We are a die caster and plastics moulder, supplying a dealer network that serves farms with steep or small fields. The dealers want a folding four-rotor spraying drone with a 20 litre tank that one person can bring in a pickup and set up alone.

1. Volume is 30,000 a year. Our casting machines take parts up to 600 mm long, and we have no metal welders.
2. It carries 20 litres of spray. Without liquid, but with its battery, it weighs no more than 32 kg.
3. Folded and standing on its own feet, it fits within 1,150 mm long, 900 mm wide and 900 mm high.
4. One person unfolds it by hand, without tools. Half unfolded, it must stand on an 8° slope.
5. It uses the dealers' battery: 52 V, 15.5 Ah, 6.6 kg, with a body of 104 × 256 × 280 mm. The battery drops in from above, hangs from a rim 248 mm above its base, and mates with two upright blades, 3 × 24 mm, 44 mm apart.
6. With a full tank it hovers for at least 5 minutes.
7. The rotors must not start unless every arm is locked open.
8. It sprays up to 16 L/min in all. Drop size is set in flight between 50 and 500 µm, whatever the flow.
9. Farm chemicals must not leak into motors or electronics. The drone works in rain and dust and is rinsed after use.
10. It knows how much liquid is left. The filter comes out for cleaning by hand, without tools.
11. It senses obstacles ahead and behind, gives the pilot a live view, and can land after dark.

## Design

**What the brief fixes**

Parts, cables and 20 kg of liquid come to an estimated 58 kg at take-off, so each rotor holds 58 × 9.81 / 4 = 142 N in hover. I size the structure for 300 N a rotor, about twice that, for climbing and control.

**Decisions**

1. **Large rotors, because the battery is given.** It holds 52.2 V × 15.5 Ah = 809 Wh. A 1,270 mm propeller sweeps 1.27 m², so ideal hover power is 142^1.5 / √(2 × 1.2 × 1.27) = 970 W. At assumed efficiencies of 0.6 for the propeller and 0.85 for the drive, four rotors draw 7.6 kW: 6.4 minutes to empty. Power rises as diameter falls, so 900 mm propellers would leave 4.5 minutes.

2. **Blades that fold.** A rigid 1,270 mm propeller is longer than the 1,150 mm allowed. Each blade swings on an 8 mm shoulder screw, 50 mm from the rotor's axis. At 2,300 rpm a 0.22 kg blade, with its centre of mass about 0.27 m out, pulls 0.22 × 241² × 0.27 = 3.4 kN. A 2.5 mm stainless tang moulded into the PA6-GF30 takes this at the eye: 3,400 / (2 × 6 × 2.5) = 113 MPa of direct stress.

3. **Arms that stack.** The front arms swing back and the rear arms swing forward beneath them, through 130°. All hinge pins lean 8° forward, which puts the folded tubes' axes 184 mm apart. Upright pins at the same heights would give 115 mm. The lower blades lie 104 mm above their tube's axis and the upper tube reaches 25 mm below its own, so 115 mm would collide.

4. **Two cast cross frames and two beams.** A one-piece frame would be about 670 mm long: 513 mm between the pins, plus 80 mm of latch ear at each end. That exceeds our casting machines, and a welded frame needs welders. Each A380 cross frame is about 490 mm wide. Bolts in sleeves join them to 20 × 50 × 2.5 mm 6061-T6 box beams. The sleeves run on into reamed lugs as dowels.

5. **Arms and hinges.** Arms are carbon tubes, 50 × 2 mm. Where one leaves its root, bending is 300 N × 0.501 m = 150 N m, or 43 MPa on 3,480 mm³. At the pin it is 191 N m. Two bushes with centres 30 mm apart each carry 6.4 kN, a mean of 38 MPa over 12 × 14 mm.

6. **A latch that pulls the joint shut.** A plain locking pin needs clearance, and the arm would rattle. An over-centre lever instead draws the root onto a set screw with 1 kN, acting 76 mm from the hinge: 76 N m. The rotor's 9° tilt gives 300 × sin 9° × 0.636 = 30 N m and its peak torque 18 N m, so the joint stays closed. A magnet in each lever trips a Hall switch only when the lever is shut on the open arm. The flight module arms only with all four tripped.

7. **Direct-drive motors.** At about 1,650 rpm, hover needs some 9 N m. The bought 59 rpm/V motor gives 0.16 N m/A × 88 A = 14 N m rated and 18 N m at peak, so it needs no gearbox. A 6002 bearing, pressed to a shoulder, takes the thrust; a second slides on a wave spring. The controller's MOSFETs pass heat through a pad to a finned A380 housing.

8. **Spinning discs.** A pressure nozzle ties drop size to flow. A disc sets it by speed. At 8 L/min and 5,000 rpm an 84 mm disc needs 0.133 kg/s × 524 rad/s × 0.042² = 0.123 N m before air drag; its 240 W motor is rated for only 0.12 N m and gives 0.16 N m at peak. The discs hang on lances under the rear motors. Disc springs hold each lance with 3.5 N m of friction, and a ball plunger marks both positions.

9. **Pumps without a shaft seal.** A rotating seal would wear in gritty chemicals. Magnets turn the impeller through a closed plastic wall instead. The coupling slips at 0.18 N m, above the motor's 150 W / 1,047 rad/s = 0.14 N m.

10. **A tank that rests on its scales.** The blown HDPE tank, 3 mm thick, sits in the cradles of three 30 kg load cells. A sump under it carries both pumps, a level switch, and a strainer that unscrews by hand.

11. **Standing half open.** Two bent 25 × 1.5 mm tubes carry feet 644 mm apart lengthwise. The soles reach 34 mm forward of each foot's middle for the moment when only the front arms are open.

**Bought units**

Motors, tubes, bearings, battery socket, load cells, valves, flow meter, two radars, camera unit, satellite antennas and lamps.

**Wires and hoses**

- Two copper bars in a gasketed nose bay share 350 A among four 10 mm² pairs. Each harness loops over or under its hinge and runs inside the tube.
- Spray hoses have an 8 mm bore up to the valves and 6 mm from there to the nozzles. A loop beside each lance takes up its swing.
- The spray board's sensor sockets carry 5 V on pin 1, 12 V on pin 2 and 0 V on pin 3, so that a sensor in the wrong socket gets its own voltage or none.

**Making**

- Die-cast A380: frames, arm roots, latch levers, motor and controller housings. Bearing seats, bores and threads are machined afterwards.
- Moulded: covers, trays, blades, lances, sump and pump parts, with draft along the pull.
- Sawn: beams, brace and bus bars. Bent: skids. Stamped: latch links, blade tangs and hub plates.
- Die-cut foam: seals.

**Assembly and service**

1. Fit bushes and stop screws to the frames; bolt the beams between them.
2. Add battery guides, load cells, arm clips and skids.
3. Fit the loaded nose tray, brace, flow meter, spray case and battery socket.
4. Build the arms on the bench; pin them on and fit the latches.
5. Connect the leads; close the bay and covers.
6. Drop in the tank with its pumps; connect hoses and plugs.
7. Fit the front propellers and the battery.

An arm comes off by its hinge pin, latch, leads and, at the rear, hose.

**Check against the brief**

1. Tooling: met. The cast frames are about 490 mm long, of 600 allowed, and no metal is welded. Volume: machine hours for 32 × 30,000 = 960,000 castings a year have to be worked out.
2. 20 litres: met. Inside, the tank averages 3.9 × 3.2 × 1.1 dm above and 2.9 × 2.3 × 1.4 dm in its belly: 23 litres. 32 kg: missed. Parts and cables come to an estimated 38 kg. The cast frames and arm fittings are the first place to save. Their walls must be thinned, except at the corners that the arms twist, and then load-tested; a weight list must show what else yields the 6 kg and offsets larger disc motors.
3. Folded size: met, at about 1,020 × 780 × 800 mm of 1,150 × 900 × 900.
4. Unfolding: levers, clips and pivots need no tools; the force to shut a latch is to be measured. Lifting alone: 38 − 6.6 = 31.4 kg without battery exceeds ISO 11228-1's 25 kg, so it needs a loading ramp. Slope: estimated at 10°, to be tested.
5. Battery: rim height (248 mm) and blades (3 × 24 mm, 44 mm apart) are met. The guides leave its 256 mm body 1 mm of play, to be checked against the frames' casting tolerance.
6. Hover: 6.4 minutes calculated to a flat battery, about 5 with a fifth in reserve; to be tested.
7. Start interlock: the four latch switches are fitted; the arming software is to be tested.
8. Flow: to be tested, with the larger disc motors below. Drop size whatever the flow: missed. The disc motor holds 14,000 rpm, for the finest drops, only up to 2.9 L/min a disc; at 8 L/min it turns at 5,000 rpm. Fine drops at full flow need disc motors of 0.12 × 14 / 5 = 0.34 N m, or 0.34 × 1,466 rad/s = 500 W each. Lances, leads, plugs and fuses must grow to suit, and drop size at that flow must then be tested.
9. Leakage, rain and rinsing: to be tested. Motor windings are open to the air and need resin coating, and the 6002 bearings need seals; neither is specified yet.
10. Filter: met; a few turns by hand free it. But that also opens the drain over the user's hand, so a shut-off between tank and sump must be added. Contents: load cells are fitted; their accuracy with the hoses connected is to be tested.
11. Sensors, camera and lights are fitted; their range is to be tested.

Weak spots still open:
- Blade flutter is estimated to begin at 2,400 rpm in moist nylon, only just above the 2,300 rpm at peak torque. The controllers therefore cap the rotors at 2,000 rpm; flutter margin, and climb and control on (2,000 / 1,650)² = 1.47 times hover thrust, are to be tested.
- The hinge pin's bending at full thrust needs a load test. The root's lugs, 54 mm apart, each push with 191 / 0.054 = 3.5 kN; at 3.5 kN × 12 mm / 170 mm³ = 250 MPa, 304 would yield, so the pin is hardened 17-4 PH.
- A few fixed leads bend tightly at the bay and plugs and must be dressed to three diameters.
- There is no wired stop button. The battery's switch is out of reach behind turning propellers, less than 0.2 m apart, so stopping relies on the radio; a second, independent remote cut-off must be added. If the link drops in flight, the flight module returns to the take-off spot, lands and stops the rotors itself; on the ground it stops them at once. Both are to be tested.
- The tank has no latch; its weight holds it in cradles 18 mm deep. It needs a hand latch, with play to keep the load cells free. A strap down to the side beams won't do: a folded rear blade strikes it when its rotor turns by 10°. A place clear of the blades has to be worked out.

**What still holds up release**

The model that follows lacks a tank latch, sump shut-off, second cut-off, coated windings, sealed motor bearings, lighter castings, larger disc motors, loading ramp and wider bends in the tight leads. Tank latch, shut-off, cut-off, winding coating, bearing seals and leads, and the tests of flutter margin, climb and control, hinge pins, arming, and automatic return and stop, hold up its release to fly; castings, disc motors and ramp, to sell.

design.py (build123d, millimetres) builds the pieces and their assembly, and ends with product, the parts list, where each made piece names the folder of its shop programs. Its other words: bodies: what moves as one, the first standing still; joins: how the copies of a body hold; joints: a tree, each at 0 in the pose drawn; followers: pushed along until they touch; cables: drawn only; order: each copy with the way it comes from, and how far; show: about six seconds of the product at work; bends: pressed aside as the other moves; carries: the load of its use; yearly: how many are made in a year; spec: the ratings, loads, sizes and flows of such a product; drives: what moves each axis; tools: tool points with their payload; balances: it walks, flies, swims or balances. Part 1 of 5:

FILE: design.py
"""Folding 20 litre spray quadrotor, standing folded: nose toward -x, left side toward -y."""

import functools
import math

from build123d import *


# Arm folds. All four pins lean forward alike, so the folded arms lie one above the other.
LEAN = 8
FRONT_X, FRONT_Z = -280, 580
REAR_X, REAR_Z = 220, 465
PIN_Y = 233
FOLD = 130  # swing from folded to open
OFFSET = 30  # pin to tube axis
ARM = 636  # pin to motor axis
ROLL = 9  # motor turned about its tube, so that it stands within 6 degrees of upright when the arm is open
TUBE_D, TUBE_BORE, TUBE_FROM, TUBE_TO = 50, 46, 62, 672
PIN_D, PIN_THREAD, PIN_GRIP, PIN_LENGTH = 12, 8, 62.2, 76  # the shoulder stands 0.2 out of the fork and takes the nut's whole pull
PIN_PLAY, PIN_HEAD, PIN_SOCKET, PIN_BLANK = 0.03, (20, 4, 2), (6, 3), 7.19
BUSH_D, BUSH_L, BUSH_FLANGE = 14, 15, 20
STOP_Y, STOP_SCREW = -12, (8, 16)  # the open arm meets a set screw with a locking patch; turning it sets the latch's 1 kN of draw

# Arm root, along the tube from the pin
STOP_X, FLANGE_T, ROOT_END, SLEEVE_D = 16, 6, 135, 58
SOCKET_D = 50.2  # bonded on the tube
LUG_R, LUG_IN, LUG_OUT = 14, 23.15, 31  # 0.3 of end play over the bushes' flanges
ROOT_SLOT_X, ROOT_SLOT, GROMMET_T, GROMMET_Z = 42, (34, 17), 1.5, 29.4  # the harness enters here
ROOT_BOLT_X = 95  # pins the bonded tube; nipped to 2 N m on the root's closed sleeve
RELIEF_X = 38  # the hook's rib is cut back to here for the frame's ear

# Over-centre latch, in the open arm's coordinates
LATCH_A = (22, -46)
LINK, TOE, HANDLE, HANDLE_T, TOE_R = 55, 15, 70, 6, 4
PAST_CENTRE, HEEL_X, HEEL_REACH = 5, 16, 9.3  # the heel lands on the root and stops the lever so far past centre
LINK_T, LINK_R, LINK_WEB, LINK_GAP = 2, 8, 13, 25.7
LINK_WEB_X = (13, 43)
EAR_H, WAVE_GAP, PIVOT_D = 25, 0.7, 6.1
LINK_POSE = 68
PIVOT_WASHER = (15, 5.3, 2)  # lifts the nut off the shoulder screw's undercut
CATCH_SCREWS, CATCH_X, CATCH_END = (26, 63), 49, 80
KEEPER_Y = -32.5
# A magnet in the handle faces a Hall switch in the root: 57 mT when the lever is shut on the open arm, 19 mT at dead centre; the switch trips at 35 mT.
MAGNET, MAGNET_X, SWITCH, SWITCH_Y = (6, 3), 36, (5, 10, 7, 3), -36.6  # diameter and length, then those of the switch's head

# Cross frames: x inward from the pins, z along them
FRAME_H, FRAME_OUT, KNUCKLE, FRAME_WALL, DECK = 22, -42, 12.5, 3.4, 3
CORNER_Y, CORNER_WALL = 122, 5.6  # the walls thicken where an arm twists the frame
CORNER_RIBS = [((11, 139), (-14, 153), 4.4), ((-39.6, 100), (-39.6, 125), 5), ((8.4, 204), (8.4, 226), 4.6)]  # ends and width
LEG_AT, LEG_SEAT, LEG_TOP, LEG_BOLT_Z = (-24, 162), 25.3, 16, -2
FRAME_BOSSES = [(0, -55), (0, 55), (-30, -110), (-30, 110)]
FRAME_RIBS = [((-41, 12), (0, 55)), ((0, 55), (11, 55)), ((0, 55), (-30, 110)), ((-30, 110), (-41, 110)), ((-30, 110), (11, 136)), ((11, 182), (-50, 202))]
BEAM_LUG_T, BEAM_LUG_END, BEAM_X, FRAME_GATE = 7, 88, 58.5, (5.2, 12)
LUG_GUSSET, LUG_FILLET, LUG_CORE = (31, 9), 6, (14, 136, 5.6)  # on the lug's inner and outer side, and the cored hole between them
BEAM_BOLTS = [(39, 4), (77, -9)]  # on the front frame, along the beam's slope
TAIL_TAB = (151, 11, 4)  # y, z and thickness of the tail cover's tabs
SOCKET_AT, SOCKET_Z, SOCKET_SCREW_Y = -277, 610, 45  # battery socket

# Side beams
BEAM_Y, BEAM_W, BEAM_H, BEAM_WALL, BEAM_R, BEAM_LENGTH = 152, 20, 50, 2.5, 3.5, 472
BEAM_WINDOWS = [(-74, 1), (0, -1), (84, 1), (118, -1), (152, 1)]  # place along the beam, and which way it points
# Headed sleeves are pressed in from outside; a bolt nips the beam by 0.1 and then bears on its sleeve. Diameter, bore, length, and the head's diameter and height.
SLEEVE = (12, 8.4, BEAM_W + BEAM_LUG_T - 0.1, 16, 2)  # runs on through the frame's reamed lug as a dowel
SMALL_SLEEVE, SLEEVE_PRESS = (8, 5.3, BEAM_W - 0.1, 12, 1), 0.03
WINDOW_W, WINDOW_H, WINDOW_R = 52, 34, 4
CLIP_X, CLIP_W, BOLT_PITCH = 195, 26, 24
COLLAR_D = 58

# Landing gear
SKID_D, SKID_WALL, SKID_R, SKID_Z = 25, 1.5, 50, 18
SKID = [(-460, -234, 138), (-385, -252, SKID_Z), (-268, -248, SKID_Z), (-151, -225, 136), (160, -222, 136), (272, -232, SKID_Z), (430, -228, SKID_Z)]
LEG_BENDS = (-42, -72)  # below the front and the rear frame's middle
FOOT_X, FOOT_SCREW = (-322, 322), (7, 22)
FOOT_TOE = 34  # with only its front arms open, the aircraft still stands on a 10 degree slope
BRACE_Z, BRACE_D, BRACE_WALL, BRACE_GAP, BRACE_BOLT = 187, 20, 1.5, 15, 38
BRACE_EARS = [(24, 21), (17, -21)]

# Motor: z up from the tube's axis
MOTOR_BOLTS = [(x, y) for x in (-20, 20) for y in (-33, 33)]
CLAMP_TOP, CLAMP_L, FOOT_Z, FOOT_T, FOOT_D = 20, 56, 29, 3, 104
KEY_D = 6
BEARING_BORE, BEARING_D, BEARING_W, BEARING_Z = 15, 32, 9, (35, 57)  # 6002
COLUMN_D, COLUMN_TOP, LIP_D = 40, 68, 28
BEARING_SEAT, FLOATING_SEAT = 31.98, 32.02  # the lower bearing is pressed to its shoulder and takes the thrust; the upper one slides
BEARING_SPRING = (31.6, 25, 2)  # wave spring under the upper outer ring: 3.8 high when free, 90 N as fitted
GROOVE_D, GROOVE_W = 33.7, 1.3  # DIN 472 for a 32 bore
STATOR_D, STATOR_Z, STATOR_H = 100, 38, 28
CAN_D, CAN_BORE, CAN_Z = 115, 109, 36
BELL_Z, BELL_T, BELL_SEAT, BELL_PILOT, BELL_TOP = 71, 2.5, 80, 24, 82
FAN_D, FAN_Z, FAN_T, FAN_VANES, FAN_SCREW_R = 148, 77, 2, 18, 52
SHAFT_FLANGE, SHAFT_THREAD, SHAFT_TOP = 20, 12, 98
GUARD_WALL, GUARD_TOP, GUARD_FLOOR, GUARD_Y, GUARD_SCREW_Z = 2, 36, -42, 69, 25
LAMP_SCREW_X = (-30, 40)
# A facet is a point on it, its heading from -x toward -y, and the rise of its normal; it is mirrored to +y.
GUARD = [(72, 0, 20, 180, -4), (72, -30, 20, 135, -3), (0, -GUARD_Y, GUARD_SCREW_Z, 90, -2), (0, -GUARD_Y, 17, 90, -24), (72, -30, 14, 132, -17),
         (-88, 0, GUARD_TOP, 0, -28), (-88, -38, 30, 60, -3), (0, 0, GUARD_FLOOR, 0, -90), (0, 0, 60, 0, 90)]

# Propeller
PROPELLER_D, PIVOT_R = 1270, 50
HUB_BOLTS = [(x, y) for x in (-10, 10) for y in (-16, 16)]
HUB_BOSS, PLATE_T, ROOT_T, ROOT_R, THRUST_T = 96, 5, 11, 14, 2
BLADE_DISCS = (0.4, 2, 1.2)  # two disc springs, 1.8 high when free, press 140 N: thickness, count and fitted height
PIVOT_SEAT, PIVOT_BORE = 92.3, 8.02  # the pivot's shoulder enters the hub, so that its thread takes no shear
CONING = 1.3
# From the pivot: chord, leading edge ahead of the pivot line, pitch, thickness, and the share of the neck's blunt form in the section.
# No pockets: at the drive's peak torque (2300 rpm) the nylon carries 23 MPa, and even when it is moist flutter begins only at 2400 rpm; the controllers stop at 2000.
BLADE = [(3, 26.5, 13, 0, 10, 1), (28, 29, 14, 2.5, 6.9, 1), (55, 48, 20, 11, 6.1, 0.7), (90, 75, 29, 20, 6.3, 0.1), (135, 92, 34, 21, 6.3, 0), (200, 92, 34, 18, 6.3, 0),
         (280, 82, 31, 15, 6.2, 0), (370, 66, 26, 12.5, 5.8, 0), (460, 48, 20, 10.5, 4.5, 0), (535, 34, 14, 9, 3.1, 0), (PROPELLER_D / 2 - PIVOT_R, 22, 7, 8, 2.2, 0)]
BLADE_FORM = [(0, 0, 0), (0.05, 0.7, 0.6), (0.16, 0.97, 0.92), (0.33, 0.99, 1), (0.58, 0.56, 1), (0.8, 0.16, 0.92), (0.93, 0.04, 0.6), (1, 0, 0)]  # along the chord: fullness of wing and of neck
BLADE_EDGE, NECK_EDGE, CAMBER = 1, 2.8, 0.04
BLADE_BUSH, BLADE_BORE = (10.04, 8.05, 10), 10
# A steel tang in the neck takes the pull and leaves only thin walls to mould; it is bent up to follow the wing
TANG_T, TANG_R, TANG_L, TANG_FLAT, TANG_BEND_X, TANG_RISE = 2.5, 11, 53, 3, 16, 3.5
TANG_EYE, TANG_FLANK = [(-TANG_R, TANG_R, TANG_R - TANG_FLAT - 0.1)], [(TANG_FLAT, TANG_R), (30, 9, 20), (TANG_L, 4.5, 4)]  # half of its outline: x, y and corner radius
TANG_KEYS, TANG_KEY_D = (27, 36, 45), 4
SPLAY = (0, -1.5, -3, 0)

# Speed controller: z up from the tube's axis
ESC_X, ESC_L, ESC_W = -168, 140, 60
SADDLE_Z, SADDLE_TOP, GASKET_T, GASKET_GAP = 26, 38, 2, 1.4  # foam, squeezed 30% when the housing's spigots land
ESC_TOP, ESC_HUMP, ESC_WALL, ESC_BOARD_Z = 54, 64, 2.5, 43
ESC_SCREWS = [(x, y) for x in (-32, 32) for y in (-34, 34)]
ESC_BOARD, ESC_BOARD_HOLES = (128, 50), [(x, y) for x in (-60, 60) for y in (-21, 21)]
PAD, PAD_X, PAD_Z, PAD_GAP = (26, 42, 2), -10, 46.9, 1.6  # on the MOSFETs, squeezed 20%
FOAM_T, LEAD_NOTCH, LEAD_PITCH, LEAD_Z = 3, (25, 9), 7.2, 33.5  # foam seals round the leads
SUPPLY_PADS, PHASE_PADS, ARM_PLUG = [(-32, -5.5), (-32, 5.5)], [(54, -12), (54, 0), (54, 12)], (-46.5, 0)  # under the board
SUPPLY_DRILL, PHASE_DRILL = 4.5, 4
PLUG_W, PLUG_TOP, PLUG_PIN, PLUG_FOOT, FOAM_GAP = 12, 40.5, (4.5, 8), 19, 2.1  # the board's pins enter both plugs as the lid goes on
SUPPLY_HOLES, SIGNAL_HOLE = [(-32, -4), (-32, 4)], (-46.5, 0)  # each is slit to the foam's edge
STRAP_Y, ESC_SLOT_X, ESC_SLOT = 33, -39, (34, 14)
BOARD_T = 1.6

# Spray lance: x from its pivot toward the disc
LANCE_AT, LANCE_YAW, LANCE_DROOP, LANCE_SWING = (14, 0, -101), 5, 1, 80
HEAD_R, HEAD_W, LANCE_WALL, FORK_T = 16, 10.5, 2.2, 4.5
FORK_SLEEVE = (8, 5.3, FOOT_Z + FORK_T - CLAMP_TOP - 0.1, 12, 1)  # carries the motor bolt's pull past the nylon
LANCE_DISCS = (0.9, 4, 4)  # four disc springs, 5 high when free, squeeze the fork with 1 kN: 3.5 N m of friction
LANCE = [(24, 14), (60, 16.5), (120, 23), (175, 30), (205, 30), (228, 25)]  # place and radius
LANCE_END, FEED_Z, FEED_T, FEED_D = 288, 281, 3, 47.5
LANCE_PANEL, PANEL_DEPTH, KEEL = (216, 268, -12, 12, 3), 0.8, [(34, -12), (40, -21, 3), (196, -33, 3), (206, -28)]  # the sunk panel on each side, and the rib along the underside
LANCE_SCREWS = [(48, 0), (101, -12), (190, 19), (262, -18), (262, 18)]
VALVE_X, VALVE_L, VALVE_NECK, LEAD_Y = 146, 48, 16, -17.5
HOSE_BEND = 40  # radius at which the hose runs from its port to the valve
FEED_KEY = (5, 25)  # width and reach of the two lugs that take the atomizer's torque into the shells
NOZZLE_R, NOZZLE_D, NOZZLE_BORE, NOZZLE_PRESS, SPIGOT_L = 17.3, 7, 5, 0.03, 16
# The disc throws 8 L/min at 5000 rpm, and keeps 14000 rpm up to 2.9 L/min.
ATOMIZER_D, ATOMIZER_L, ATOMIZER_SCREW_R = 24, 60, 8
DISC_D, DISC_Z, DISC_GAP, DISC_T, DISC_HUB = 84, 297, 3.5, 2, 289

# Nose, in the aircraft's coordinates
NOSE_WALL, SKIRT = 2.4, -45
NOSE = [(-472, 0, 560, 0, 0), (-430, -160, 560, 28, 0), (-430, -160, 560, 60, 0), (-300, -182, 600, 90, 2), (-256, 0, 634, 180, 9.5),
        (-472, 0, 596, 0, 67), (-430, -160, 590, 28, 64), (-300, 0, 636, 180, 87), (0, 0, 480, 0, -90)]
CROWN = [(-467, 0, 596, 0, 54), (-424, -156, 590, 26, 55), (-345, -131, 638, 76, 22), (-300, 0, 666, 0, 87), (-276, 0, 640, 180, 9.5),
         (-462, 0, 560, 0, 0), (-420, -152, 560, 28, 0), (-420, -152, 560, 66, 0), (0, 0, 575, 0, -90)]
HUMP = [(-491, 0, 560, 0, 0), (-491, -57, 560, 52, 0), (-491, 0, 585, 0, 29), (-491, -57, 585, 74, 28), (-460, 0, 642, 0, 74), (-418, 0, 654, 0, 80), (-440, -28, 647, 76, 58),
        (-360, 0, 650, 180, 45), (-400, -98, 560, 90, 2), (-345, 0, 560, 180, 10), (0, 0, 470, 0, -90)]
ANTENNA_AT, ANTENNA_Z = (-301, 153), 666
BAY_NOTCH = 126
NOSE_SCREWS = [(-176, -71, 25), (-176, 71, 25), (-102, -160, -9), (-102, 160, -9)]  # on the tray, with the height of their seats; a key passes over the outer two to the leg bolts
DECK_SCREWS = [(-15, -100, 55), (-15, 100, 55)]  # on the frame
TRAY_T = 3
TRAY = [(8, 0), (8, -122, 4), (-44, -122, 3), (-44, -176, 4), (-111, -176, 6), (-147, -156, 6), (-188, -78, 6), (-205, -52, 6), (-205, 0)]
BAY, BAY_TOP, LID_T = [(-43.2, 0), (-43.2, -84.5, 5), (-162.5, -84.5, 18), (-162.5, 0)], 38, 2.4  # the sealed bay on the tray
BAY_SCREWS, BAY_POST = [(x, side * y) for x, y in ((-56, 88), (-108, 88), (-166, 45)) for side in (-1, 1)], (-49.5, 0)
POWER_X, POWER_Z, POWER_BOARD, BOARD_EDGE = -129, -8, (54, 124), 5
FEED_PADS, TRUNK_PLUG, POWER_LINK, RADAR_PLUG, SPOT_PLUG = [(21, -14), (21, -23)], (20, 0), (20, -41.5), (20, 19.5), (20, 33)  # on the power board, facing aft
FEED_DRILL, PEG_DRILL, PEG_X, TRUNK_PEG_Y, LINK_PEG_Y = 2.4, 3, 1.73, 2.35, 3.85  # the pegs of Micro-Fit 3.0 sockets: two under 8 and 10 ways, one under 4 and 6
SIGNAL_X, SIGNAL_Z, SIGNAL_BOARD, SIGNAL_T = POWER_X, 16, (54, 148), 2.4
MODULE_Y, MODULE_SCREW_X, MODULE_PIN_X, MODULE = (-32, 32), 18, -8, (48, 18)
BAR_X, BAR_TOP, BAR = (-78, -95), (21, 26), (12, 159, 6)  # minus and plus; one bar serves both, end for end
BAR_SCREW_Y, BATTERY_LUG_Y, FEED_LUG_Y, ARM_LUG_Y = (22, -74.5), -13.5, 74.5, (-53.5, 64, -29.5, 40.5)  # on the minus bar
# Cable lugs: screw, the palm's width and thickness, the barrel's diameter and bore, and the reach from the screw
ARM_LUG, BATTERY_LUG, FEED_LUG, FEED_FUSE = (5, 9, 1.5, 6, 4.5, 22), (6, 15, 3, 12, 8.5, 27), (5, 9, 1.5, 4, 2.3, 16), (5, 9, 1.5, 7, 2.3, 36)
# Each lead's place along a foam seal, its height, and its diameter. The holes are smaller than the leads, and slit to the foam's edge
COMB = [(-BATTERY_LUG_Y, 29.5, 10.5), *[(abs(y), 26.5, 6) for y in ARM_LUG_Y], (47, 26, 3.5), (23, 26, 3.5), (71, 33, 2.5), (76, 33, 2.5)]
COMB_X, COMB_T, COMB_SLOTS = -45.9, 4, [(7, 33.5), (36.5, 57.5), (60.5, 78.5)]
FLOOR_X, FLOOR_LEADS = -64.5, [(-22, 7), (-10, 3), (-2, 5), (7, 5), (15, 3)]
LINK_AERIAL = (-78, 172.25, 3, (50, 24, 1))  # on the tray's wings, behind the plastic cover
CHIN_X, CHIN_LEAN, CHIN_T, CHIN_R, CHIN_W, CHIN_FLANGE, CHIN_DROP = -160, 19, 3, 5, 76, 56, 140
CHIN_SCREWS = [(x, y) for x in (18, 44) for y in (-26, 26)]
RADAR_Z, RADAR_HOLES = -60, [(y, z) for y in (-28, 28) for z in (-22, 22)]
CAMERA_Z, CAMERA_HOLES, GIMBAL_X = -124, [(-26, 0), (26, 0)], -22
SPOT_AT, SPOT_SCREW = (-128, 90), 8

# Tail, from the rear pins
TAIL_END, TAIL_TOP, TAIL_RADAR_Z = 250, 36, -90
TAIL_PORT = 16  # passes the M12 plug of the radar that covers it
TAIL = [(-7, 0, 30, 0, 2), (0, 0, TAIL_TOP, 0, 90), (0, -146, 0, 90, 3), (0, -132, TAIL_TOP, 90, 45), (105, 0, TAIL_TOP, 180, 59),
        (118, -146, 0, 128, 8), (TAIL_END, 0, TAIL_RADAR_Z, 180, 1), (0, 0, -160, 0, -90)]
TAIL_EDGE = ((46.5, -50), (TAIL_END, -122))

# Spray board, in its sealed case behind the rear frame
CASE_X, CASE, CASE_TOP, CASE_EARS = -83, (61, 192), 3, FRAME_BOSSES[2:]
CASE_SCREWS = [*[(x, side * 99.5) for x in (-20, 20) for side in (-1, 1)], (-34, 0), (34, 0)]
SPRAY_BOARD, SPRAY_HOLES = (53, 184), [(x, y) for x in (-22, 22) for y in (-60, 0, 60)]
SOCKET, SOCKET_FLANGE, SOCKET_PLUG = (12, 23), (18, 8), (14, 44)  # M12 x 1 to IEC 61076-2; lengths from the board
SPRAY_Z = -FRAME_H + GASKET_GAP + SOCKET_FLANGE[1]
POWER_SOCKETS = {"trunk": (14, 45), "left pump": (14, 15), "right pump": (14, -15), "left lance": (14, 75), "right lance": (14, -75)}
SENSOR_SOCKETS = {"left cell": (-14, 75), "right cell": (-14, -75), "rear cell": (-14, -45), "level": (-14, 45), "meter": (-14, 15), "radar": (-14, -15)}
SOCKETS = POWER_SOCKETS | SENSOR_SOCKETS
POWER_PINS, POWER_DRILL, SENSOR_PINS, SENSOR_DRILL = (3.4, 5), 1.6, (2.5, 4, 45), 1.1  # radius, count and first angle of a socket's ring of solder pins; a sensor socket has a fifth in the middle

# Battery
BATTERY_X, BATTERY_Z, BATTERY = -198, 392, (104, 256, 280)
GUIDE_X, GUIDE_TOP, GUIDE = -165, 640, (44, 150, 13.5)
KEEP_Z, KEEP, KEEP_TAB, KEEP_SCREWS = 607, (40, 47, 0.5), (14, 30, 2.5), [(-14.5, 7), (14.5, 7)]  # battery latch; its tab's length, angle and radius
KEEP_WINDOW, KEEP_LUG = (-7, 7, 33.5, 40.2), (12, 144.5)

# Tank, in the aircraft's coordinates
TANK_WALL, TANK_BLEND, CAP_X, NECK_D, NECK_TOP = 3, 2, 141, 160, 705
YOKE_Z, YOKE_Y, HEEL_Y, SUMP_Y, WELL_Z = 575, 140, 16, 40, 366
TANK = [(-126, 0, 600, 1.5, 0), (-126, -152, 600, 85, 0), (268, 0, 560, 178.5, 0), (250, -185, 560, 135, 0), (0, 0, 677, 90, 88.5), (0, -124, 672, 88, 42),
        (232, 0, 672, 178, 20), (205, -105, 664, 132, 35), (150, 0, 520, 6, -73), (200, 0, 520, 90, -88.5)]
CREST = [(-122, 0, 664, 2, 41), (-95, 0, 698, 90, 88.5), (-95, -105, 696, 90, 44), (18, 0, 698, 176, 62), (0, 0, 630, 90, -88), (-118, 0, 600, 1.5, 0), (75, 0, 650, 178, 0), (0, -140, 650, 90, 0)]
YOKE = [(-130, 0, 600, 1, 0), (-94, 0, 600, 179, 0), (0, -YOKE_Y, 600, 90, 0), (0, 0, YOKE_Z, 0, -90), (0, 0, 626, 90, 89)]
BELLY = [(-116, 0, 500, 1.5, 0), (180, 0, 500, 178.5, 0), (-116, -116, 500, 87.7, 0), (0, 0, 640, 90, 88), (-116, 0, 465, 2, -62), (0, -120, 450, 90, -52), (100, 0, 375, 90, -88.5)]
WELL = [(92, 0, 375, 2, -14), (172, 0, 375, 178, -14), (0, -SUMP_Y, 375, 90, -14), (0, 0, 420, 90, 88), (0, 0, WELL_Z, 90, -88.5)]
RECESS, RECESS_X, RECESS_Z, RECESS_DEPTH = (76, 48), 186, 574, 6  # a sunk panel in each side
# The tools form the threads of cap and strainer, with 1.6 and 0.6 of play on the diameter
CAP_D, CAP_SKIRT, CAP_PITCH, CAP_WALL, KNOB, KNOB_TOP, VENT_PEGS = 168, 24, 6, 2.6, (36, 88), 28, [(0, -28), (0, 28)]
CAP_SEAL_T, CAP_GAP = 4, 2.8  # closed-cell foam, which 3 N m on the cap squeezes by 30%
CELL_X, CELL_W, CELL_PITCH, CELL_ARM, CELL_TOP = -132, 16, 14, 20, 20  # load cells
CRADLE, CRADLE_DEPTH, CELL_RELIEF, CELL_STOP = 33, 18, 1.5, 0.4  # the live end stands clear of its seat, and meets a stop at twice its rated load
REAR_CELL_Z = 6

# Sump and strainer: z up from the pumps' axis
SUMP_AT, DRAIN_D = (132, 0, 325), 25
SUMP_D, SUMP_BORE, SUMP_STEP, SUMP_MOUTH = 50, 44, -36, -54
PLUG_THREAD, PLUG_PITCH, PLUG_RING = 48, 3, (48, 2)
PLUG_LEAD_IN = PLUG_PITCH / 2  # the sump's plain mouth takes the run-out of the plug's thread
BASKET_D, BASKET_WALL, SLIT, SLIT_PITCH = 34, 1.8, 1, 3
LEVEL_X, LEVEL_Z, SENSOR_SEAL, SENSOR_GAP = 31, 22, (16, 10, 2), 1.6  # the switch stops the pumps while their inlets are still under liquid

# Pump: z outward from the sump's pad
PUMP_EARS, PUMP_SCREWS = [(0, -30), (0, 30)], [(x, y) for x in (-20, 20) for y in (-20, 20)]
PUMP_FLOOR, PUMP_MID, PUMP_TOP, PUMP_MOTOR_Z = 4.5, 12, 20, 38
PUMP_D, CHAMBER_D, INLET_D, OUTLET_Y = 49, 42, 16, 8
INLET_RING, FACE_GROOVE = (19, 2), 1.5  # O-rings on faces are squeezed 25%
CUP_Z, CUP_WALL, COUPLING = 16.5, 1.8, (30, 14, 3, 0.8)
CARBON_BUSH, THRUST_RING = (7, 4.05, 6.9, 9, 1.5), (8, 1.5)  # wet carbon on alumina takes the coupling's 30 N of pull at a PV of 2.5 MPa m/s


def sin(angle):
    return math.sin(math.radians(angle))


def cos(angle):
    return math.cos(math.radians(angle))


def tan(angle):
    return math.tan(math.radians(angle))


# The frames in which the assemblies are laid out
FRONT = Pos(FRONT_X, 0, FRONT_Z) * Rot(0, -LEAN, 0)
STERN = Pos(REAR_X, 0, REAR_Z) * Rot(0, -LEAN, 0)
REAR = STERN * Rot(0, 0, 180)
SIDE, END = Plane.XZ, Plane.YZ  # sketch planes that look toward -y and +x


def point(place, x=0, y=0, z=0):
    return (place * Pos(x, y, z)).position


def heading(place, x=0, y=0, z=1):
    return (point(place, x, y, z) - place.position).normalized()


def within(place, spot):
    """A point of the aircraft in the coordinates of a place."""
    return point(place.inverse(), *spot)


def around(radius, count, start=0):
    return [(radius * cos(start + 360 * k / count), radius * sin(start + 360 * k / count)) for k in range(count)]


BEAM_ENDS = [point(frame, BEAM_X) for frame in (FRONT, REAR)]
BEAM_SLOPE = math.degrees(math.atan2(BEAM_ENDS[0].Z - BEAM_ENDS[1].Z, BEAM_ENDS[1].X - BEAM_ENDS[0].X))
BEAM = Pos((BEAM_ENDS[0] + BEAM_ENDS[1]) / 2) * Rot(0, BEAM_SLOPE, 0)
BEAM_IN, BEAM_OUT = BEAM_Y - BEAM_W / 2, BEAM_Y + BEAM_W / 2
CLIP_REACH = PIN_Y + OFFSET - BEAM_OUT
CLIP_BOLTS = [-round((CLIP_X - BEAM_X) * tan(BEAM_SLOPE + LEAN)) + k * BOLT_PITCH / 2 for k in (-1, 1)]
GUIDE_BOLTS = [round(BEAM.position.Z + (BEAM.position.X - GUIDE_X) * tan(BEAM_SLOPE)) + k * BOLT_PITCH / 2 for k in (-1, 1)]
CELL_Z = YOKE_Z - CELL_TOP
HEEL = [(160, 0, 500, 2, 0), (208, 0, 500, 178, 0), (0, -HEEL_Y, 500, 90, 0), (0, 0, 545, 90, 88), (*point(REAR, KNUCKLE, 0, REAR_CELL_Z + CELL_TOP), 180, LEAN - 90)]
LATCH_B = (LATCH_A[0] + LINK, LATCH_A[1])
HOOK = (LATCH_B[0] - TOE * cos(PAST_CENTRE), LATCH_B[1] - TOE * sin(PAST_CENTRE))
SWITCH_X = LATCH_B[0] + MAGNET_X
BLADE_Z = HUB_BOSS + THRUST_T + ROOT_T / 2
PLATE_Z = HUB_BOSS + 2 * THRUST_T + ROOT_T + BLADE_DISCS[2]
TRAY_Z = -FRAME_H - TRAY_T
CHIN = FRONT * Pos(CHIN_X, 0, TRAY_Z) * Rot(0, CHIN_LEAN, 0)
POWER_HOLES, SIGNAL_HOLES = ([(x * (width / 2 - BOARD_EDGE), y * (length / 2 - BOARD_EDGE)) for x in (-1, 1) for y in (-1, 1)] for width, length in (POWER_BOARD, SIGNAL_BOARD))
MODULE_HOLES = [(x, y) for y in MODULE_Y for x in (-MODULE_SCREW_X, MODULE_SCREW_X)]
PITCH = {3: 0.5, 4: 0.7, 5: 0.8, 6: 1, 8: 1.25, 10: 1.5, 12: 1.75}


# ---------------------------------------------------------------- sketches and features

def outline(corners, r=0):
    """A polygon of (x, y) or (x, y, radius) corners."""
    if sum(a[0] * b[1] - a[1] * b[0] for a, b in zip(corners, [*corners[1:], corners[0]])) < 0:
        corners = corners[::-1]
    with BuildSketch() as sketch:
        Polygon(*[c[:2] for c in corners], align=None)
        for corner in corners:
            if radius := (corner[2] if len(corner) > 2 else r):
                fillet(sketch.vertices().sort_by_distance((*corner[:2], 0))[0], radius)
    return sketch.face()


def both_sides(half):
    """The corners of an outline that is symmetric about x, from those of one half; the first and last lie on the axis."""
    return [*half[1:-1], *[(c[0], -c[1], *c[2:]) for c in half[-2:0:-1]]]


def rect(x0, x1, y0, y1, r=0):
    return outline([(x0, y0), (x1, y0), (x1, y1), (x0, y1)], r)


def oblong(length, width, r=0, x=0, y=0):
    return rect(x - length / 2, x + length / 2, y - width / 2, y + width / 2, r)


def disc(d, x=0, y=0):
    with BuildSketch() as sketch:
        with Locations((x, y)):
            Circle(d / 2)
    return sketch.face()


def hexagon(across):
    with BuildSketch() as sketch:
        RegularPolygon(across / 2, 6, major_radius=False)
    return sketch.face()


def slot(a, b, width):
    with BuildSketch() as sketch:
        with Locations(((a[0] + b[0]) / 2, (a[1] + b[1]) / 2)):
            SlotCenterToCenter(math.dist(a, b), width, rotation=math.degrees(math.atan2(b[1] - a[1], b[0] - a[0])))
    return sketch.face()


def prism(sketch, z0, z1, draft=0, on=Plane.XY):
    """A sketch extruded from z0 to z1 over a plane, narrowing by the draft as it goes."""
    solid = extrude(sketch, abs(z1 - z0), taper=draft, mode=Mode.PRIVATE).solid()
    return on.offset(z0).location * (solid if z1 > z0 else solid.mirror(Plane.XY))


def pad(*args, **words):
    add(prism(*args, **words))


def pocket(*args, **words):
    add(prism(*args, **words), mode=Mode.SUBTRACT)


def rounded(sketch, z0, z1, r, on=Plane.XY, draft=0):
    """A prism whose far edges are rounded."""
    solid = prism(sketch, z0, z1, draft)
    return on.location * solid.fillet(r, solid.edges().group_by(Axis.Z)[-1 if z1 > z0 else 0])


def cells(area, ribs, r):
    """What is left of an area between its ribs, with the corners rounded."""
    with BuildSketch() as sketch:
        add(area)
        add(ribs, mode=Mode.SUBTRACT)
    cores = [core for face in sketch.faces() if face.area > 12 * r * r for core in offset(face, -r, mode=Mode.PRIVATE).faces()]
    return [offset(core, r, mode=Mode.PRIVATE).face() for core in cores]


def cone(spot, d, z0, z1, draft=0, on=Plane.XY):
    base, length = Plane(on.from_local_coords((*spot[:2], z0)), x_dir=on.x_dir, z_dir=on.z_dir * (z1 - z0)), abs(z1 - z0)
    return Solid.make_cone(d / 2, d / 2 - length * tan(draft), length, base) if draft else Solid.make_cylinder(d / 2, length, base)


def bosses(spots, *args, **words):
    add([cone(spot, *args, **words) for spot in spots])


def holes(spots, *args, **words):
    add([cone(spot, *args, **words) for spot in spots], mode=Mode.SUBTRACT)


def turned(profile, on=Plane.XY):
    """A profile of (radius, z) corners, revolved about a plane's normal."""
    return on.location * revolve(Plane.XZ * outline(profile), Axis.Z, mode=Mode.PRIVATE).solid()


def ring(d, bore, z0, z1, edge=0):
    """A ring or, without a bore, a disc, with its outer edges chamfered."""
    rim = [(d / 2 - edge, z0), (d / 2, z0 + edge), (d / 2, z1 - edge), (d / 2 - edge, z1)] if edge else [(d / 2, z0), (d / 2, z1)]
    return turned([(bore / 2, z0), *rim, (bore / 2, z1)])


def faceted(facets, r, inset=0):
    """The convex body inside its facets, with edges rounded to r; with an inset, the same body so much smaller all round."""
    solid = Solid.make_box(2000, 2000, 2000, Plane((-1000, -1000, -1000)))
    for x, y, z, turn, rise in facets:
        for side in (1, -1) if abs(sin(turn) * cos(rise)) > 1e-6 else (1,):
            normal = Vector(-cos(turn) * cos(rise), -side * sin(turn) * cos(rise), sin(rise))
            solid = solid.split(Plane(Vector(x, side * y, z) - normal * r, z_dir=normal), Keep.BOTTOM)
    return solid.offset_3d([], r - inset, kind=Kind.ARC)


def drilled(at, along, d, depth, **how):
    """A hole from the drilling jig. tap=True: d is its thread and depth the thread's; ream=True: d is its reamed size."""
    hole = {"at": tuple(at), "along": tuple(along), "d": d, "depth": depth}
    if how.get("tap"):
        hole |= {"d": round(d - PITCH[d], 1), "depth": depth + 2 * PITCH[d], "tap": d, "tap_depth": depth}
    if how.get("ream"):
        hole |= {"d": round(d - (0.2 if d <= 13 else 0.5), 1), "ream": d}
    return hole


def drill(jig):
    cuts = []
    for hole in jig:
        r, depth = hole.get("ream", hole["d"]) / 2, hole["depth"]
        thread = [(hole["tap"] / 2, -0.5), (hole["tap"] / 2, hole["tap_depth"]), (r, hole["tap_depth"])] if "tap" in hole else [(r, -0.5)]
        cuts.append(turned([(0, -0.5), *thread, (r, depth), (0, depth + r / tan(59))], Plane(hole["at"], z_dir=hole["along"])))
    add(cuts, mode=Mode.SUBTRACT)


# ---------------------------------------------------------------- centre frame

def stub(x, y, side=-1):
    """A point of the open arm, on the frame that carries it."""
    return x * cos(FOLD) + (y - OFFSET) * sin(FOLD), side * (PIN_Y + x * sin(FOLD) - (y - OFFSET) * cos(FOLD))


def frame_outline(inset=0):
    corner_y = PIN_Y + KNUCKLE * tan(FOLD / 2)
    back = (FRAME_OUT + (OFFSET + SLEEVE_D / 2) * sin(FOLD)) / cos(FOLD)
    plan = outline(both_sides([(KNUCKLE, 0), (KNUCKLE, -corner_y, KNUCKLE), (*stub(KNUCKLE, -SLEEVE_D / 2), 6), (*stub(back, -SLEEVE_D / 2), 6), (FRAME_OUT, 0)]))
    return offset(plan, -inset, mode=Mode.PRIVATE).face() if inset else plan


def beam_lug(side):
    """Runs out into the frame's wall with a gusset on one side and a fillet on the other."""
    inner, (reach, width) = BEAM_IN - BEAM_LUG_T, LUG_GUSSET
    corners = [(BEAM_LUG_END, inner, 0.5), (BEAM_LUG_END, BEAM_IN, 0.5), (KNUCKLE - 0.4, BEAM_IN, LUG_FILLET), (KNUCKLE - 0.4, BEAM_IN + LUG_FILLET + 1), (10, BEAM_IN + LUG_FILLET + 1),
               (10, inner - width), (reach - 5, inner, 12)]
    return outline([(x, side * y, *r) for x, y, *r in corners])


def socket_screws():
    return [within(FRONT, (SOCKET_AT, y, SOCKET_Z)) for y in (-SOCKET_SCREW_Y, SOCKET_SCREW_Y)]


def beam_bolts(front):
    return [(x, z if front else -z) for x, z in BEAM_BOLTS]


def frame_holes(front):
    down, jig = (0, 0, -1), []
    for side in (-1, 1):
        jig += [drilled((0, side * PIN_Y, FRAME_H), down, BUSH_D, 2 * FRAME_H + 3, ream=True),
                drilled((*stub(*LATCH_A, side), EAR_H / 2), down, PIVOT_D, EAR_H + 2),
                drilled((FRAME_OUT, side * LEG_AT[1], LEG_BOLT_Z), (1, 0, 0), 5.5, 12),
                drilled((LEG_AT[0] + LEG_SEAT / 2 - 1, side * LEG_AT[1], LEG_BOLT_Z), (1, 0, 0), 5, 17, tap=True),
                drilled((*stub(KNUCKLE, STOP_Y, side), 0), (-cos(FOLD), -side * sin(FOLD), 0), STOP_SCREW[0], 13, tap=True),
                *[drilled((x, side * BEAM_IN, z), (0, -side, 0), SLEEVE[0], BEAM_LUG_T + 2, ream=True) for x, z in beam_bolts(front)]]
    if front:
        jig += [drilled((x, y, -FRAME_H), (0, 0, 1), 4, 11, tap=True) for x, y in FRAME_BOSSES]
        jig += [drilled(seat, down, 4, 11, tap=True) for seat in DECK_SCREWS]
        jig += [drilled(seat, (-sin(LEAN), 0, -cos(LEAN)), 4, 10, tap=True) for seat in socket_screws()]
    else:
        jig += [drilled((x, y, FRAME_H), down, 4, 11, tap=True) for x, y in FRAME_BOSSES]
        jig += [drilled((x, y, -FRAME_H), (0, 0, 1), 4, 11, tap=True) for x, y in FRAME_BOSSES]
        jig += [drilled((KNUCKLE, -CELL_ARM, REAR_CELL_Z + z), (-1, 0, 0), 5, 10.5, tap=True) for z in (-CELL_PITCH / 2, CELL_PITCH / 2)]
        jig += [drilled((FRAME_OUT, side * TAIL_TAB[0], TAIL_TAB[1]), (1, 0, 0), 4, 9, tap=True) for side in (-1, 1)]
    return jig


@functools.cache
def frame_casting(front):
    under = FRAME_H - DECK
    pins, ears = [(0, -PIN_Y), (0, PIN_Y)], [stub(*LATCH_A, side) for side in (-1, 1)]
    legs = [(LEG_AT[0], side * LEG_AT[1]) for side in (-1, 1)]
    with BuildPart() as frame:
        for way in (1, -1):
            pad(frame_outline(), 0, way * FRAME_H, 1)
            for side in (-1, 1):
                pad(outline([stub(x, y, side) for x, y in ((-8.5, -22), (19, -50), (24, -43), (4.5, -24))]), 0, way * (EAR_H / 2 - 0.5), 1.5)  # web of the latch's ear
                pad(beam_lug(side), 0, way * (FRAME_H - 1), 0.7)
            bosses(ears, 15, 0, way * EAR_H / 2, 1.5)
        for side in (-1, 1):
            pad(oblong(*FRAME_GATE, 0, side * (BEAM_IN - BEAM_LUG_T / 2)), BEAM_LUG_END - 1, BEAM_LUG_END + 0.2, on=END)  # stub of the gate
        ribs = [slot((a[0], side * a[1]), (b[0], side * b[1]), 2.2) for side in (-1, 1) for a, b in FRAME_RIBS]
        ribs += [slot((a[0], side * a[1]), (b[0], side * b[1]), width) for side in (-1, 1) for a, b, width in CORNER_RIBS]
        ribs += [disc(d, *spot) for d, spots in ((2 * KNUCKLE, pins), (32.4, legs), (8, FRAME_BOSSES)) for spot in spots]
        ribs += [slot(leg, (KNUCKLE, leg[1]), 7.4) for leg in legs]  # takes the leg bolt's thread
        ribs += [slot(stub(KNUCKLE, STOP_Y, side), stub(9.5, STOP_Y, side), 12) for side in (-1, 1)]  # takes the stop screw's thread
        ribs += [face for side in (-1, 1) for face in (rect(-80, 20, *sorted((side * CORNER_Y, side * 280))) - frame_outline(CORNER_WALL)).faces()]
        if not front:
            ribs += [slot((0, -CELL_ARM), (KNUCKLE, -CELL_ARM), 7.4)]  # takes the load cell's screws
        for cell in cells(frame_outline(FRAME_WALL), ribs, 2):
            pocket(cell, -FRAME_H, under, 1)
        holes(legs, LEG_SEAT - 0.4, -FRAME_H, LEG_TOP, 0.7)
        for way in (1, -1):
            holes(pins, BUSH_D - 0.8, way * FRAME_H, 0, 1.5)
            holes(ears, 5.4, way * EAR_H / 2, 0, 2)
            holes([(LUG_CORE[0], side * LUG_CORE[1]) for side in (-1, 1)], LUG_CORE[2], way * FRAME_H, 0, 2)
        if front:
            bosses(DECK_SCREWS, 10, FRAME_H, DECK_SCREWS[0][2], 1.5)
            for seat in socket_screws():
                post = cone((seat.X - 0.5, seat.Y), 11, under - 3, seat.Z + 3, 1.5).split(Plane(seat, z_dir=(sin(LEAN), 0, cos(LEAN))), Keep.BOTTOM)
                add(post.split(Plane.XY.offset(under + 1), Keep.TOP))
                bosses([(seat.X - 1, seat.Y)], 9, under, 14, 3)
    return frame.part


def cross_frame(front):
    r = LEG_SEAT / 2
    with BuildPart() as frame:
        add(frame_casting(front))
        with Locations(*[(LEG_AT[0], side * LEG_AT[1]) for side in (-1, 1)]):  # the legs' sockets are milled true
            add(turned([(0, -FRAME_H), (r + 0.6, -FRAME_H), (r, 0.6 - FRAME_H), (r, LEG_TOP), (0, LEG_TOP)]), mode=Mode.SUBTRACT)
        drill(frame_holes(front))
    return frame.part


def make_front_frame():
    return cross_frame(True)


def make_rear_frame():
    return cross_frame(False)


def beam_holes():
    """Diameter and places of the sleeves, in the beam's side face."""
    ends = [point(frame, x, 0, z) for frame in (FRONT, REAR) for x, z in beam_bolts(frame is FRONT)]
    clips = [point(frame, CLIP_X, 0, way * z) for frame, way in ((FRONT, 1), (REAR, -1)) for z in CLIP_BOLTS]
    inner = [(GUIDE_X, 0, z) for z in GUIDE_BOLTS] + [(CELL_X, 0, CELL_Z + z) for z in (-CELL_PITCH / 2, CELL_PITCH / 2)]
    return {d: [(within(BEAM, p).X, within(BEAM, p).Z) for p in spots] for d, spots in ((SLEEVE[0], ends), (SMALL_SLEEVE[0], clips + inner))}


def beam_windows():
    return [[(x - WINDOW_W / 2, -way * (WINDOW_H / 2 - 3)), (x + WINDOW_W / 2, -way * (WINDOW_H / 2 - 3)), (x, way * WINDOW_H / 2)] for x, way in BEAM_WINDOWS]


def make_side_beam():
    with BuildPart() as beam:
        pad(oblong(BEAM_W, BEAM_H, BEAM_R), -BEAM_LENGTH / 2, BEAM_LENGTH / 2, on=END)
        pocket(oblong(BEAM_W - 2 * BEAM_WALL, BEAM_H - 2 * BEAM_WALL, BEAM_R - BEAM_WALL), -BEAM_LENGTH / 2, BEAM_LENGTH / 2, on=END)
        for corners in beam_windows():
            pocket(outline(corners, WINDOW_R), -BEAM_W, BEAM_W, on=SIDE)
        for d, spots in beam_holes().items():
            holes(spots, d - SLEEVE_PRESS, -BEAM_W, BEAM_W, on=SIDE)
    return beam.part


def headed_sleeve(d, bore, length, head, height):
    """The head bears on z = 0."""
    with BuildPart() as sleeve:
        add(turned([(bore / 2, height), (head / 2, height), (head / 2, 0), (d / 2, 0), (d / 2, 0.4 - length), (d / 2 - 0.4, -length), (bore / 2, -length)]))
    return sleeve.part


def make_beam_sleeve():
    return headed_sleeve(*SLEEVE)


CLIP_HOLES = [drilled((0, CLIP_REACH - 4.2, z), (0, 1, 0), 5.5, 6) for z in CLIP_BOLTS]

def make_arm_clip(moulded=False):
    """A truss on the side beam, whose jaw closes a little past the middle of the arm's soft collar."""
    foot, jaw = CLIP_REACH, COLLAR_D / 2 + 0.1
    top, bottom, wall = jaw + 4, CLIP_BOLTS[0] - 8, 3.4
    inside = outline([(20, 22 - wall), (foot - wall, 12 - wall), (foot - wall, -47 + wall), (78, -35 + wall), (20, wall - 22)])
    windows = cells(inside, [disc(2 * jaw + 7.2), slot((44, -36), (68, 20), 2.6), slot((72, 20), (foot, -30), 2.6)], 1.2)
    with BuildPart() as clip:
        for way in (1, -1):
            pad(outline([(foot, bottom), (foot, 12, 4), (20, 22), (20, -22), (77, -35, 6), (foot - 4.2, -47, 3), (foot - 4.2, bottom)]), 0, way * CLIP_W / 2, 0.7, END)
            bosses([(0, 0)], 2 * top - 0.4, 0, way * CLIP_W / 2, 0.7, END)
        for way in (1, -1):
            holes([(0, 0)], 2 * jaw + 0.32, way * CLIP_W / 2, 0, 0.7, END)
            for window in (outline([(-45, -36), (-15, -36), (-9, -27), (-9, 27), (-15, 36), (-45, 36)], 1), *windows):
                pocket(window, way * CLIP_W / 2, 0, 0.7, END)
        if not moulded:
            drill(CLIP_HOLES)
    return clip.part


def make_battery_guide():
    """Lies on the side beam with z toward the battery; its top end is y = 0."""
    width, length, depth = GUIDE
    with BuildPart() as guide:
        pad(rect(-width / 2, width / 2, -length, 0, 3), 0, depth, 1)
        pocket(outline([(-11, 2), (-7, -14), (-7, -length - 2), (7, -length - 2), (7, -14), (11, 2)]), depth, 3, 1)  # groove with a lead-in
        for side in (-1, 1):
            for k in range(4):
                pocket(oblong(9.6, 30.5, 1.5, side * 14.5, -32 - 33 * k), depth, 3, 1)
            pocket(outline([(side * x, y) for x, y in ((9.6, -14.2), (12.6, -2.7), (19.3, -2.7), (19.3, -14.2))], 1), depth, 3, 1)
        holes([(0, z - GUIDE_TOP) for z in GUIDE_BOLTS], 5.5, 0, 3)
        holes([(x, KEEP_Z + y - GUIDE_TOP) for x, y in KEEP_SCREWS], 4.5, 0, 3)
    return guide.part


def make_battery_latch():
    """A spring strip whose window drops over a lug on the battery; a thumb bends its flared end away."""
    (width, length, t), (tab, angle, r) = KEEP, KEEP_TAB
    bend = Axis((0, length, t + r), (1, 0, 0))
    with BuildPart() as latch:
        pad(rect(-width / 2, width / 2, 0, length), 0, t)
        revolve(latch.faces().sort_by(Axis.Y)[-1], bend, angle)
        add(prism(outline([(-width / 2, length), (width / 2, length), (width / 2, length + tab, 5), (-width / 2, length + tab, 5)]), 0, t).rotate(bend, angle))
        pocket(rect(*KEEP_WINDOW, 0.8), 0, t)
        holes(KEEP_SCREWS, 4.5, 0, t)
    return latch.part


# ---------------------------------------------------------------- landing gear

def skid_corners(side):
    """The centre line's corners, from the front socket to the rear one; side is -1 on the left."""
    x, y = LEG_AT
    return [point(FRONT, x, side * y, LEG_TOP), point(FRONT, x, side * y, LEG_BENDS[0]), *[Vector(a, -side * b, c) for a, b, c in SKID],
            point(REAR, x, -side * y, LEG_BENDS[1]), point(REAR, x, -side * y, LEG_TOP)]


def skid_holes(side):
    return [drilled(point(frame, LEG_AT[0] - SKID_D / 2, y * LEG_AT[1], LEG_BOLT_Z), heading(frame, 1, 0, 0), 5.5, SKID_D + 1) for frame, y in ((FRONT, side), (REAR, -side))]


def skid(side):
    corners = skid_corners(side)
    with BuildPart() as loop:
        with BuildLine() as path:
            FilletPolyline(corners, radius=SKID_R)
        with BuildSketch(Plane(corners[0], z_dir=corners[1] - corners[0])):
            Circle(SKID_D / 2)
            Circle(SKID_D / 2 - SKID_WALL, mode=Mode.SUBTRACT)
        sweep(path=path.wire())
        drill(skid_holes(side))
    return loop.part


def make_left_skid():
    return skid(-1)


def make_right_skid():
    return skid(1)


def on_skid(side, k, axis, value):
    """The point of the k-th straight where a coordinate has that value, and the straight's direction."""
    a, b = skid_corners(side)[k:k + 2]
    return a + (b - a) * ((value - tuple(a)[axis]) / tuple(b - a)[axis]), (b - a).normalized()


BRACE_AT, REAR_LEG = on_skid(-1, -3, 2, BRACE_Z)
BRACE_ANGLE = math.degrees(math.acos(REAR_LEG.Y))
BRACE_HOLES = [drilled((0, side * (-BRACE_AT.Y - BRACE_BOLT), BRACE_D / 2), (0, 0, -1), 4.5, BRACE_D + 1) for side in (-1, 1)]


def make_brace():
    half = -BRACE_AT.Y - BRACE_GAP
    with BuildPart() as brace:
        bosses([(0, 0)], BRACE_D, -half, half, on=SIDE)
        holes([(0, 0)], BRACE_D - 2 * BRACE_WALL, -half, half, on=SIDE)
        drill(BRACE_HOLES)
    return brace.part


def brace_clamp(way):
    """Half of the tee that joins the brace (along x) to a rear leg."""
    leg = Plane((0, 0, 0), x_dir=(0, 0, 1), z_dir=(cos(BRACE_ANGLE), sin(BRACE_ANGLE), 0))
    with BuildPart() as clamp:
        bosses([(0, 0)], SKID_D + 6, -32, 32, on=leg)
        add(prism(oblong(58, 40), 0, way * 20, 1.5).rotate(Axis.Z, BRACE_ANGLE), mode=Mode.INTERSECT)
        add(cone((0, 0), BRACE_D + 6, 0, 52, on=END) & prism(rect(-5, 49, -20, 20), 0, way * 20, 1.5))
        for x, y in BRACE_EARS:
            pad(slot((x, y), (x - 11, y / 2), 13), 0, way * 4, 1)
        bosses([(BRACE_BOLT, 0)], 11, 0, way * 14, 1)
        holes([(0, 0)], SKID_D, -40, 40, on=leg)
        holes([(0, 0)], BRACE_D, BRACE_GAP - 0.5, 60, on=END)
        holes([*BRACE_EARS, (BRACE_BOLT, 0)], 4.5, 0, way * 15)
        pocket(oblong(140, 100), -0.4, 0.4)
    return clamp.part


def make_brace_clamp():
    return brace_clamp(1)


def make_brace_cap():
    return brace_clamp(-1)


def make_foot():
    """A ribbed sleeve along x, slit at the top between two screwed ears."""
    (x, z), low = FOOT_SCREW, SKID_Z - 1
    with BuildPart() as foot:
        bosses([(0, 0)], SKID_D + 6, -20, 20, on=END)
        pad(outline([(-20, 10), (20, 10), (14, z + 7, 6), (-14, z + 7, 6)]), -4, 4, on=SIDE)
        for at, top in ((-2 * x, z + 2), (0, z + 10), (2 * x, z + 2)):
            with BuildSketch(END.offset(at - 2.5)):
                with Locations((0, (top - low) / 2)):
                    Ellipse(20, (top + low) / 2)
                Circle(low + 0.5)
            extrude(amount=5)
        pad(outline([(-8, -10.5), (-5, 0.1 - SKID_Z), (0, -SKID_Z), (5, 0.1 - SKID_Z), (8, -10.5)]), -FOOT_TOE, 20, on=END)  # sole
        holes([(0, 0)], SKID_D, -FOOT_TOE, 21, on=END)
        pocket(rect(-0.75, 0.75, 0, 40), -21, 21, on=END)
        holes([(-x, z), (x, z)], 3.4, -5, 5, on=SIDE)
    return foot.part


# ---------------------------------------------------------------- arm and latch

ROOT_HOLES = [drilled((0, OFFSET, LUG_OUT), (0, 0, -1), PIN_D, 2 * LUG_OUT + 3, ream=True), drilled((ROOT_BOLT_X, 0, SLEEVE_D / 2), (0, 0, -1), 5.5, SLEEVE_D + 1),
              drilled((LATCH_B[0] + CATCH_X, KEEPER_Y, 4), (0, 0, -1), 5, 9), drilled((SWITCH_X, SWITCH_Y, 0), (0, 1, 0), SWITCH[0] + 0.1, 13)]
ROOT_STOCK = 0.5
LUG_Y0 = -22


def root_relief():
    return prism(outline([(0, -30), (RELIEF_X, -31, 4), (RELIEF_X, -90), (0, -90)]), -7.5, 7.5)


def root_slot(way, reach=40):
    """The harness enters here; a slide of the die forms it."""
    length, width = (size + 2 * (reach - GROMMET_Z) * tan(2) for size in ROOT_SLOT)
    return prism(oblong(length, width, width / 2 - 0.5, ROOT_SLOT_X), way * reach, way * 17, 2)


def pin_core(way, reach=40):
    return cone((0, OFFSET), PIN_D - 1.2, way * (LUG_IN - 2), way * reach, -1.5)


def lug_pocket(way, reach=40):
    """Lightens a lug from its outer face; the same slide forms it."""
    plan = outline([(STOP_X - 1, LUG_Y0 + 6), (STOP_X - 1, OFFSET + LUG_R - 3), (10.5, OFFSET + LUG_R - 3), (10.5, OFFSET - 4.5), (4.5, OFFSET - 10.5), (3.5 - LUG_R, OFFSET - 10.5), (3.5 - LUG_R, 9.5)], 2)
    return prism(plan, way * (LUG_IN + 4), way * reach, -2)


def make_arm_root(cast=False):
    """Fork, bulkhead and tube socket; the rib on its outer side carries the latch's hook."""
    inner, outer = LUG_IN - 1.5 * ROOT_STOCK, LUG_OUT + ROOT_STOCK
    plan = outline([(STOP_X, LUG_Y0), (STOP_X, OFFSET + LUG_R + 0.5), (-LUG_R, OFFSET + LUG_R, LUG_R - 0.5), (-LUG_R, 8, 12)])
    with BuildPart() as root:
        pad(oblong(SLEEVE_D + 0.4, 2 * outer, 6), STOP_X, STOP_X + FLANGE_T, 1.5, END)
        bosses([(0, 0)], SLEEVE_D, STOP_X, ROOT_END, 0.55, END)
        pad(oblong(ROOT_SLOT[1] + 7, 2 * GROMMET_Z + 0.2, 1.5), STOP_X, ROOT_SLOT_X + ROOT_SLOT[0] / 2 + 4, 0.55, END)  # seat of the grommet
        pad(rect(-37.5, -24, -4, 4, 1.5), STOP_X, ROOT_END, 0.6, END)
        pad(rect(-37.5, -24, -5, 5, 1.2), STOP_X, SWITCH_X + 6, 0.55, END)  # takes the fold switch
        pad(rect(-55, -24, -4.1, 4.1, 1.5), STOP_X, HOOK[0] - 0.5, 0.8, END)
        pocket(slot(HOOK, (HOOK[0] + 6, HOOK[1]), 2 * TOE_R + 0.04), -5, 5)
        for way in (1, -1):
            levels = sorted((way * inner, way * outer))
            add(prism(plan, *levels) & prism(rect(-40, 60, *levels), STOP_X, -LUG_R, 1, END))
        add([root_relief(), *[cut(way) for cut in (root_slot, lug_pocket) for way in (1, -1)]], mode=Mode.SUBTRACT)
        holes([(0, 0)], TUBE_BORE + 1.6, TUBE_FROM, STOP_X + FLANGE_T, 0.7, END)
        if cast:
            holes([(0, 0)], SOCKET_D - 0.4, ROOT_END, TUBE_FROM, 0.7, END)
            add([pin_core(1), pin_core(-1)], mode=Mode.SUBTRACT)
        else:
            add(turned([(0, TUBE_FROM), (SOCKET_D / 2, TUBE_FROM), (SOCKET_D / 2, ROOT_END - 0.6), (SOCKET_D / 2 + 0.6, ROOT_END), (0, ROOT_END)], END), mode=Mode.SUBTRACT)
            pocket(rect(-30, STOP_X, -30, 50), -LUG_IN, LUG_IN)
            for way in (1, -1):
                pocket(rect(-30, 30, -40, 50), way * LUG_OUT, way * 40)
            drill(ROOT_HOLES)
    return root.part


def make_hinge_pin():
    """The head bears on z = 0; the shank fills both lugs."""
    r, thread, (head, height, crown), (across, deep) = (PIN_D - PIN_PLAY) / 2, PIN_THREAD / 2, PIN_HEAD, PIN_SOCKET
    with BuildPart() as pin:
        add(turned([(0, height), (head / 2, height, crown), (head / 2, 0), (r, 0), (r, 0.3 - PIN_GRIP), (r - 0.3, -PIN_GRIP), (PIN_BLANK / 2, -PIN_GRIP), (PIN_BLANK / 2, -PIN_GRIP - 1.2),
                    (thread, -PIN_GRIP - 1.5), (thread, 0.8 - PIN_LENGTH), (thread - 0.8, -PIN_LENGTH), (0, -PIN_LENGTH)]))
        pocket(hexagon(across), height, height - deep)
    return pin.part
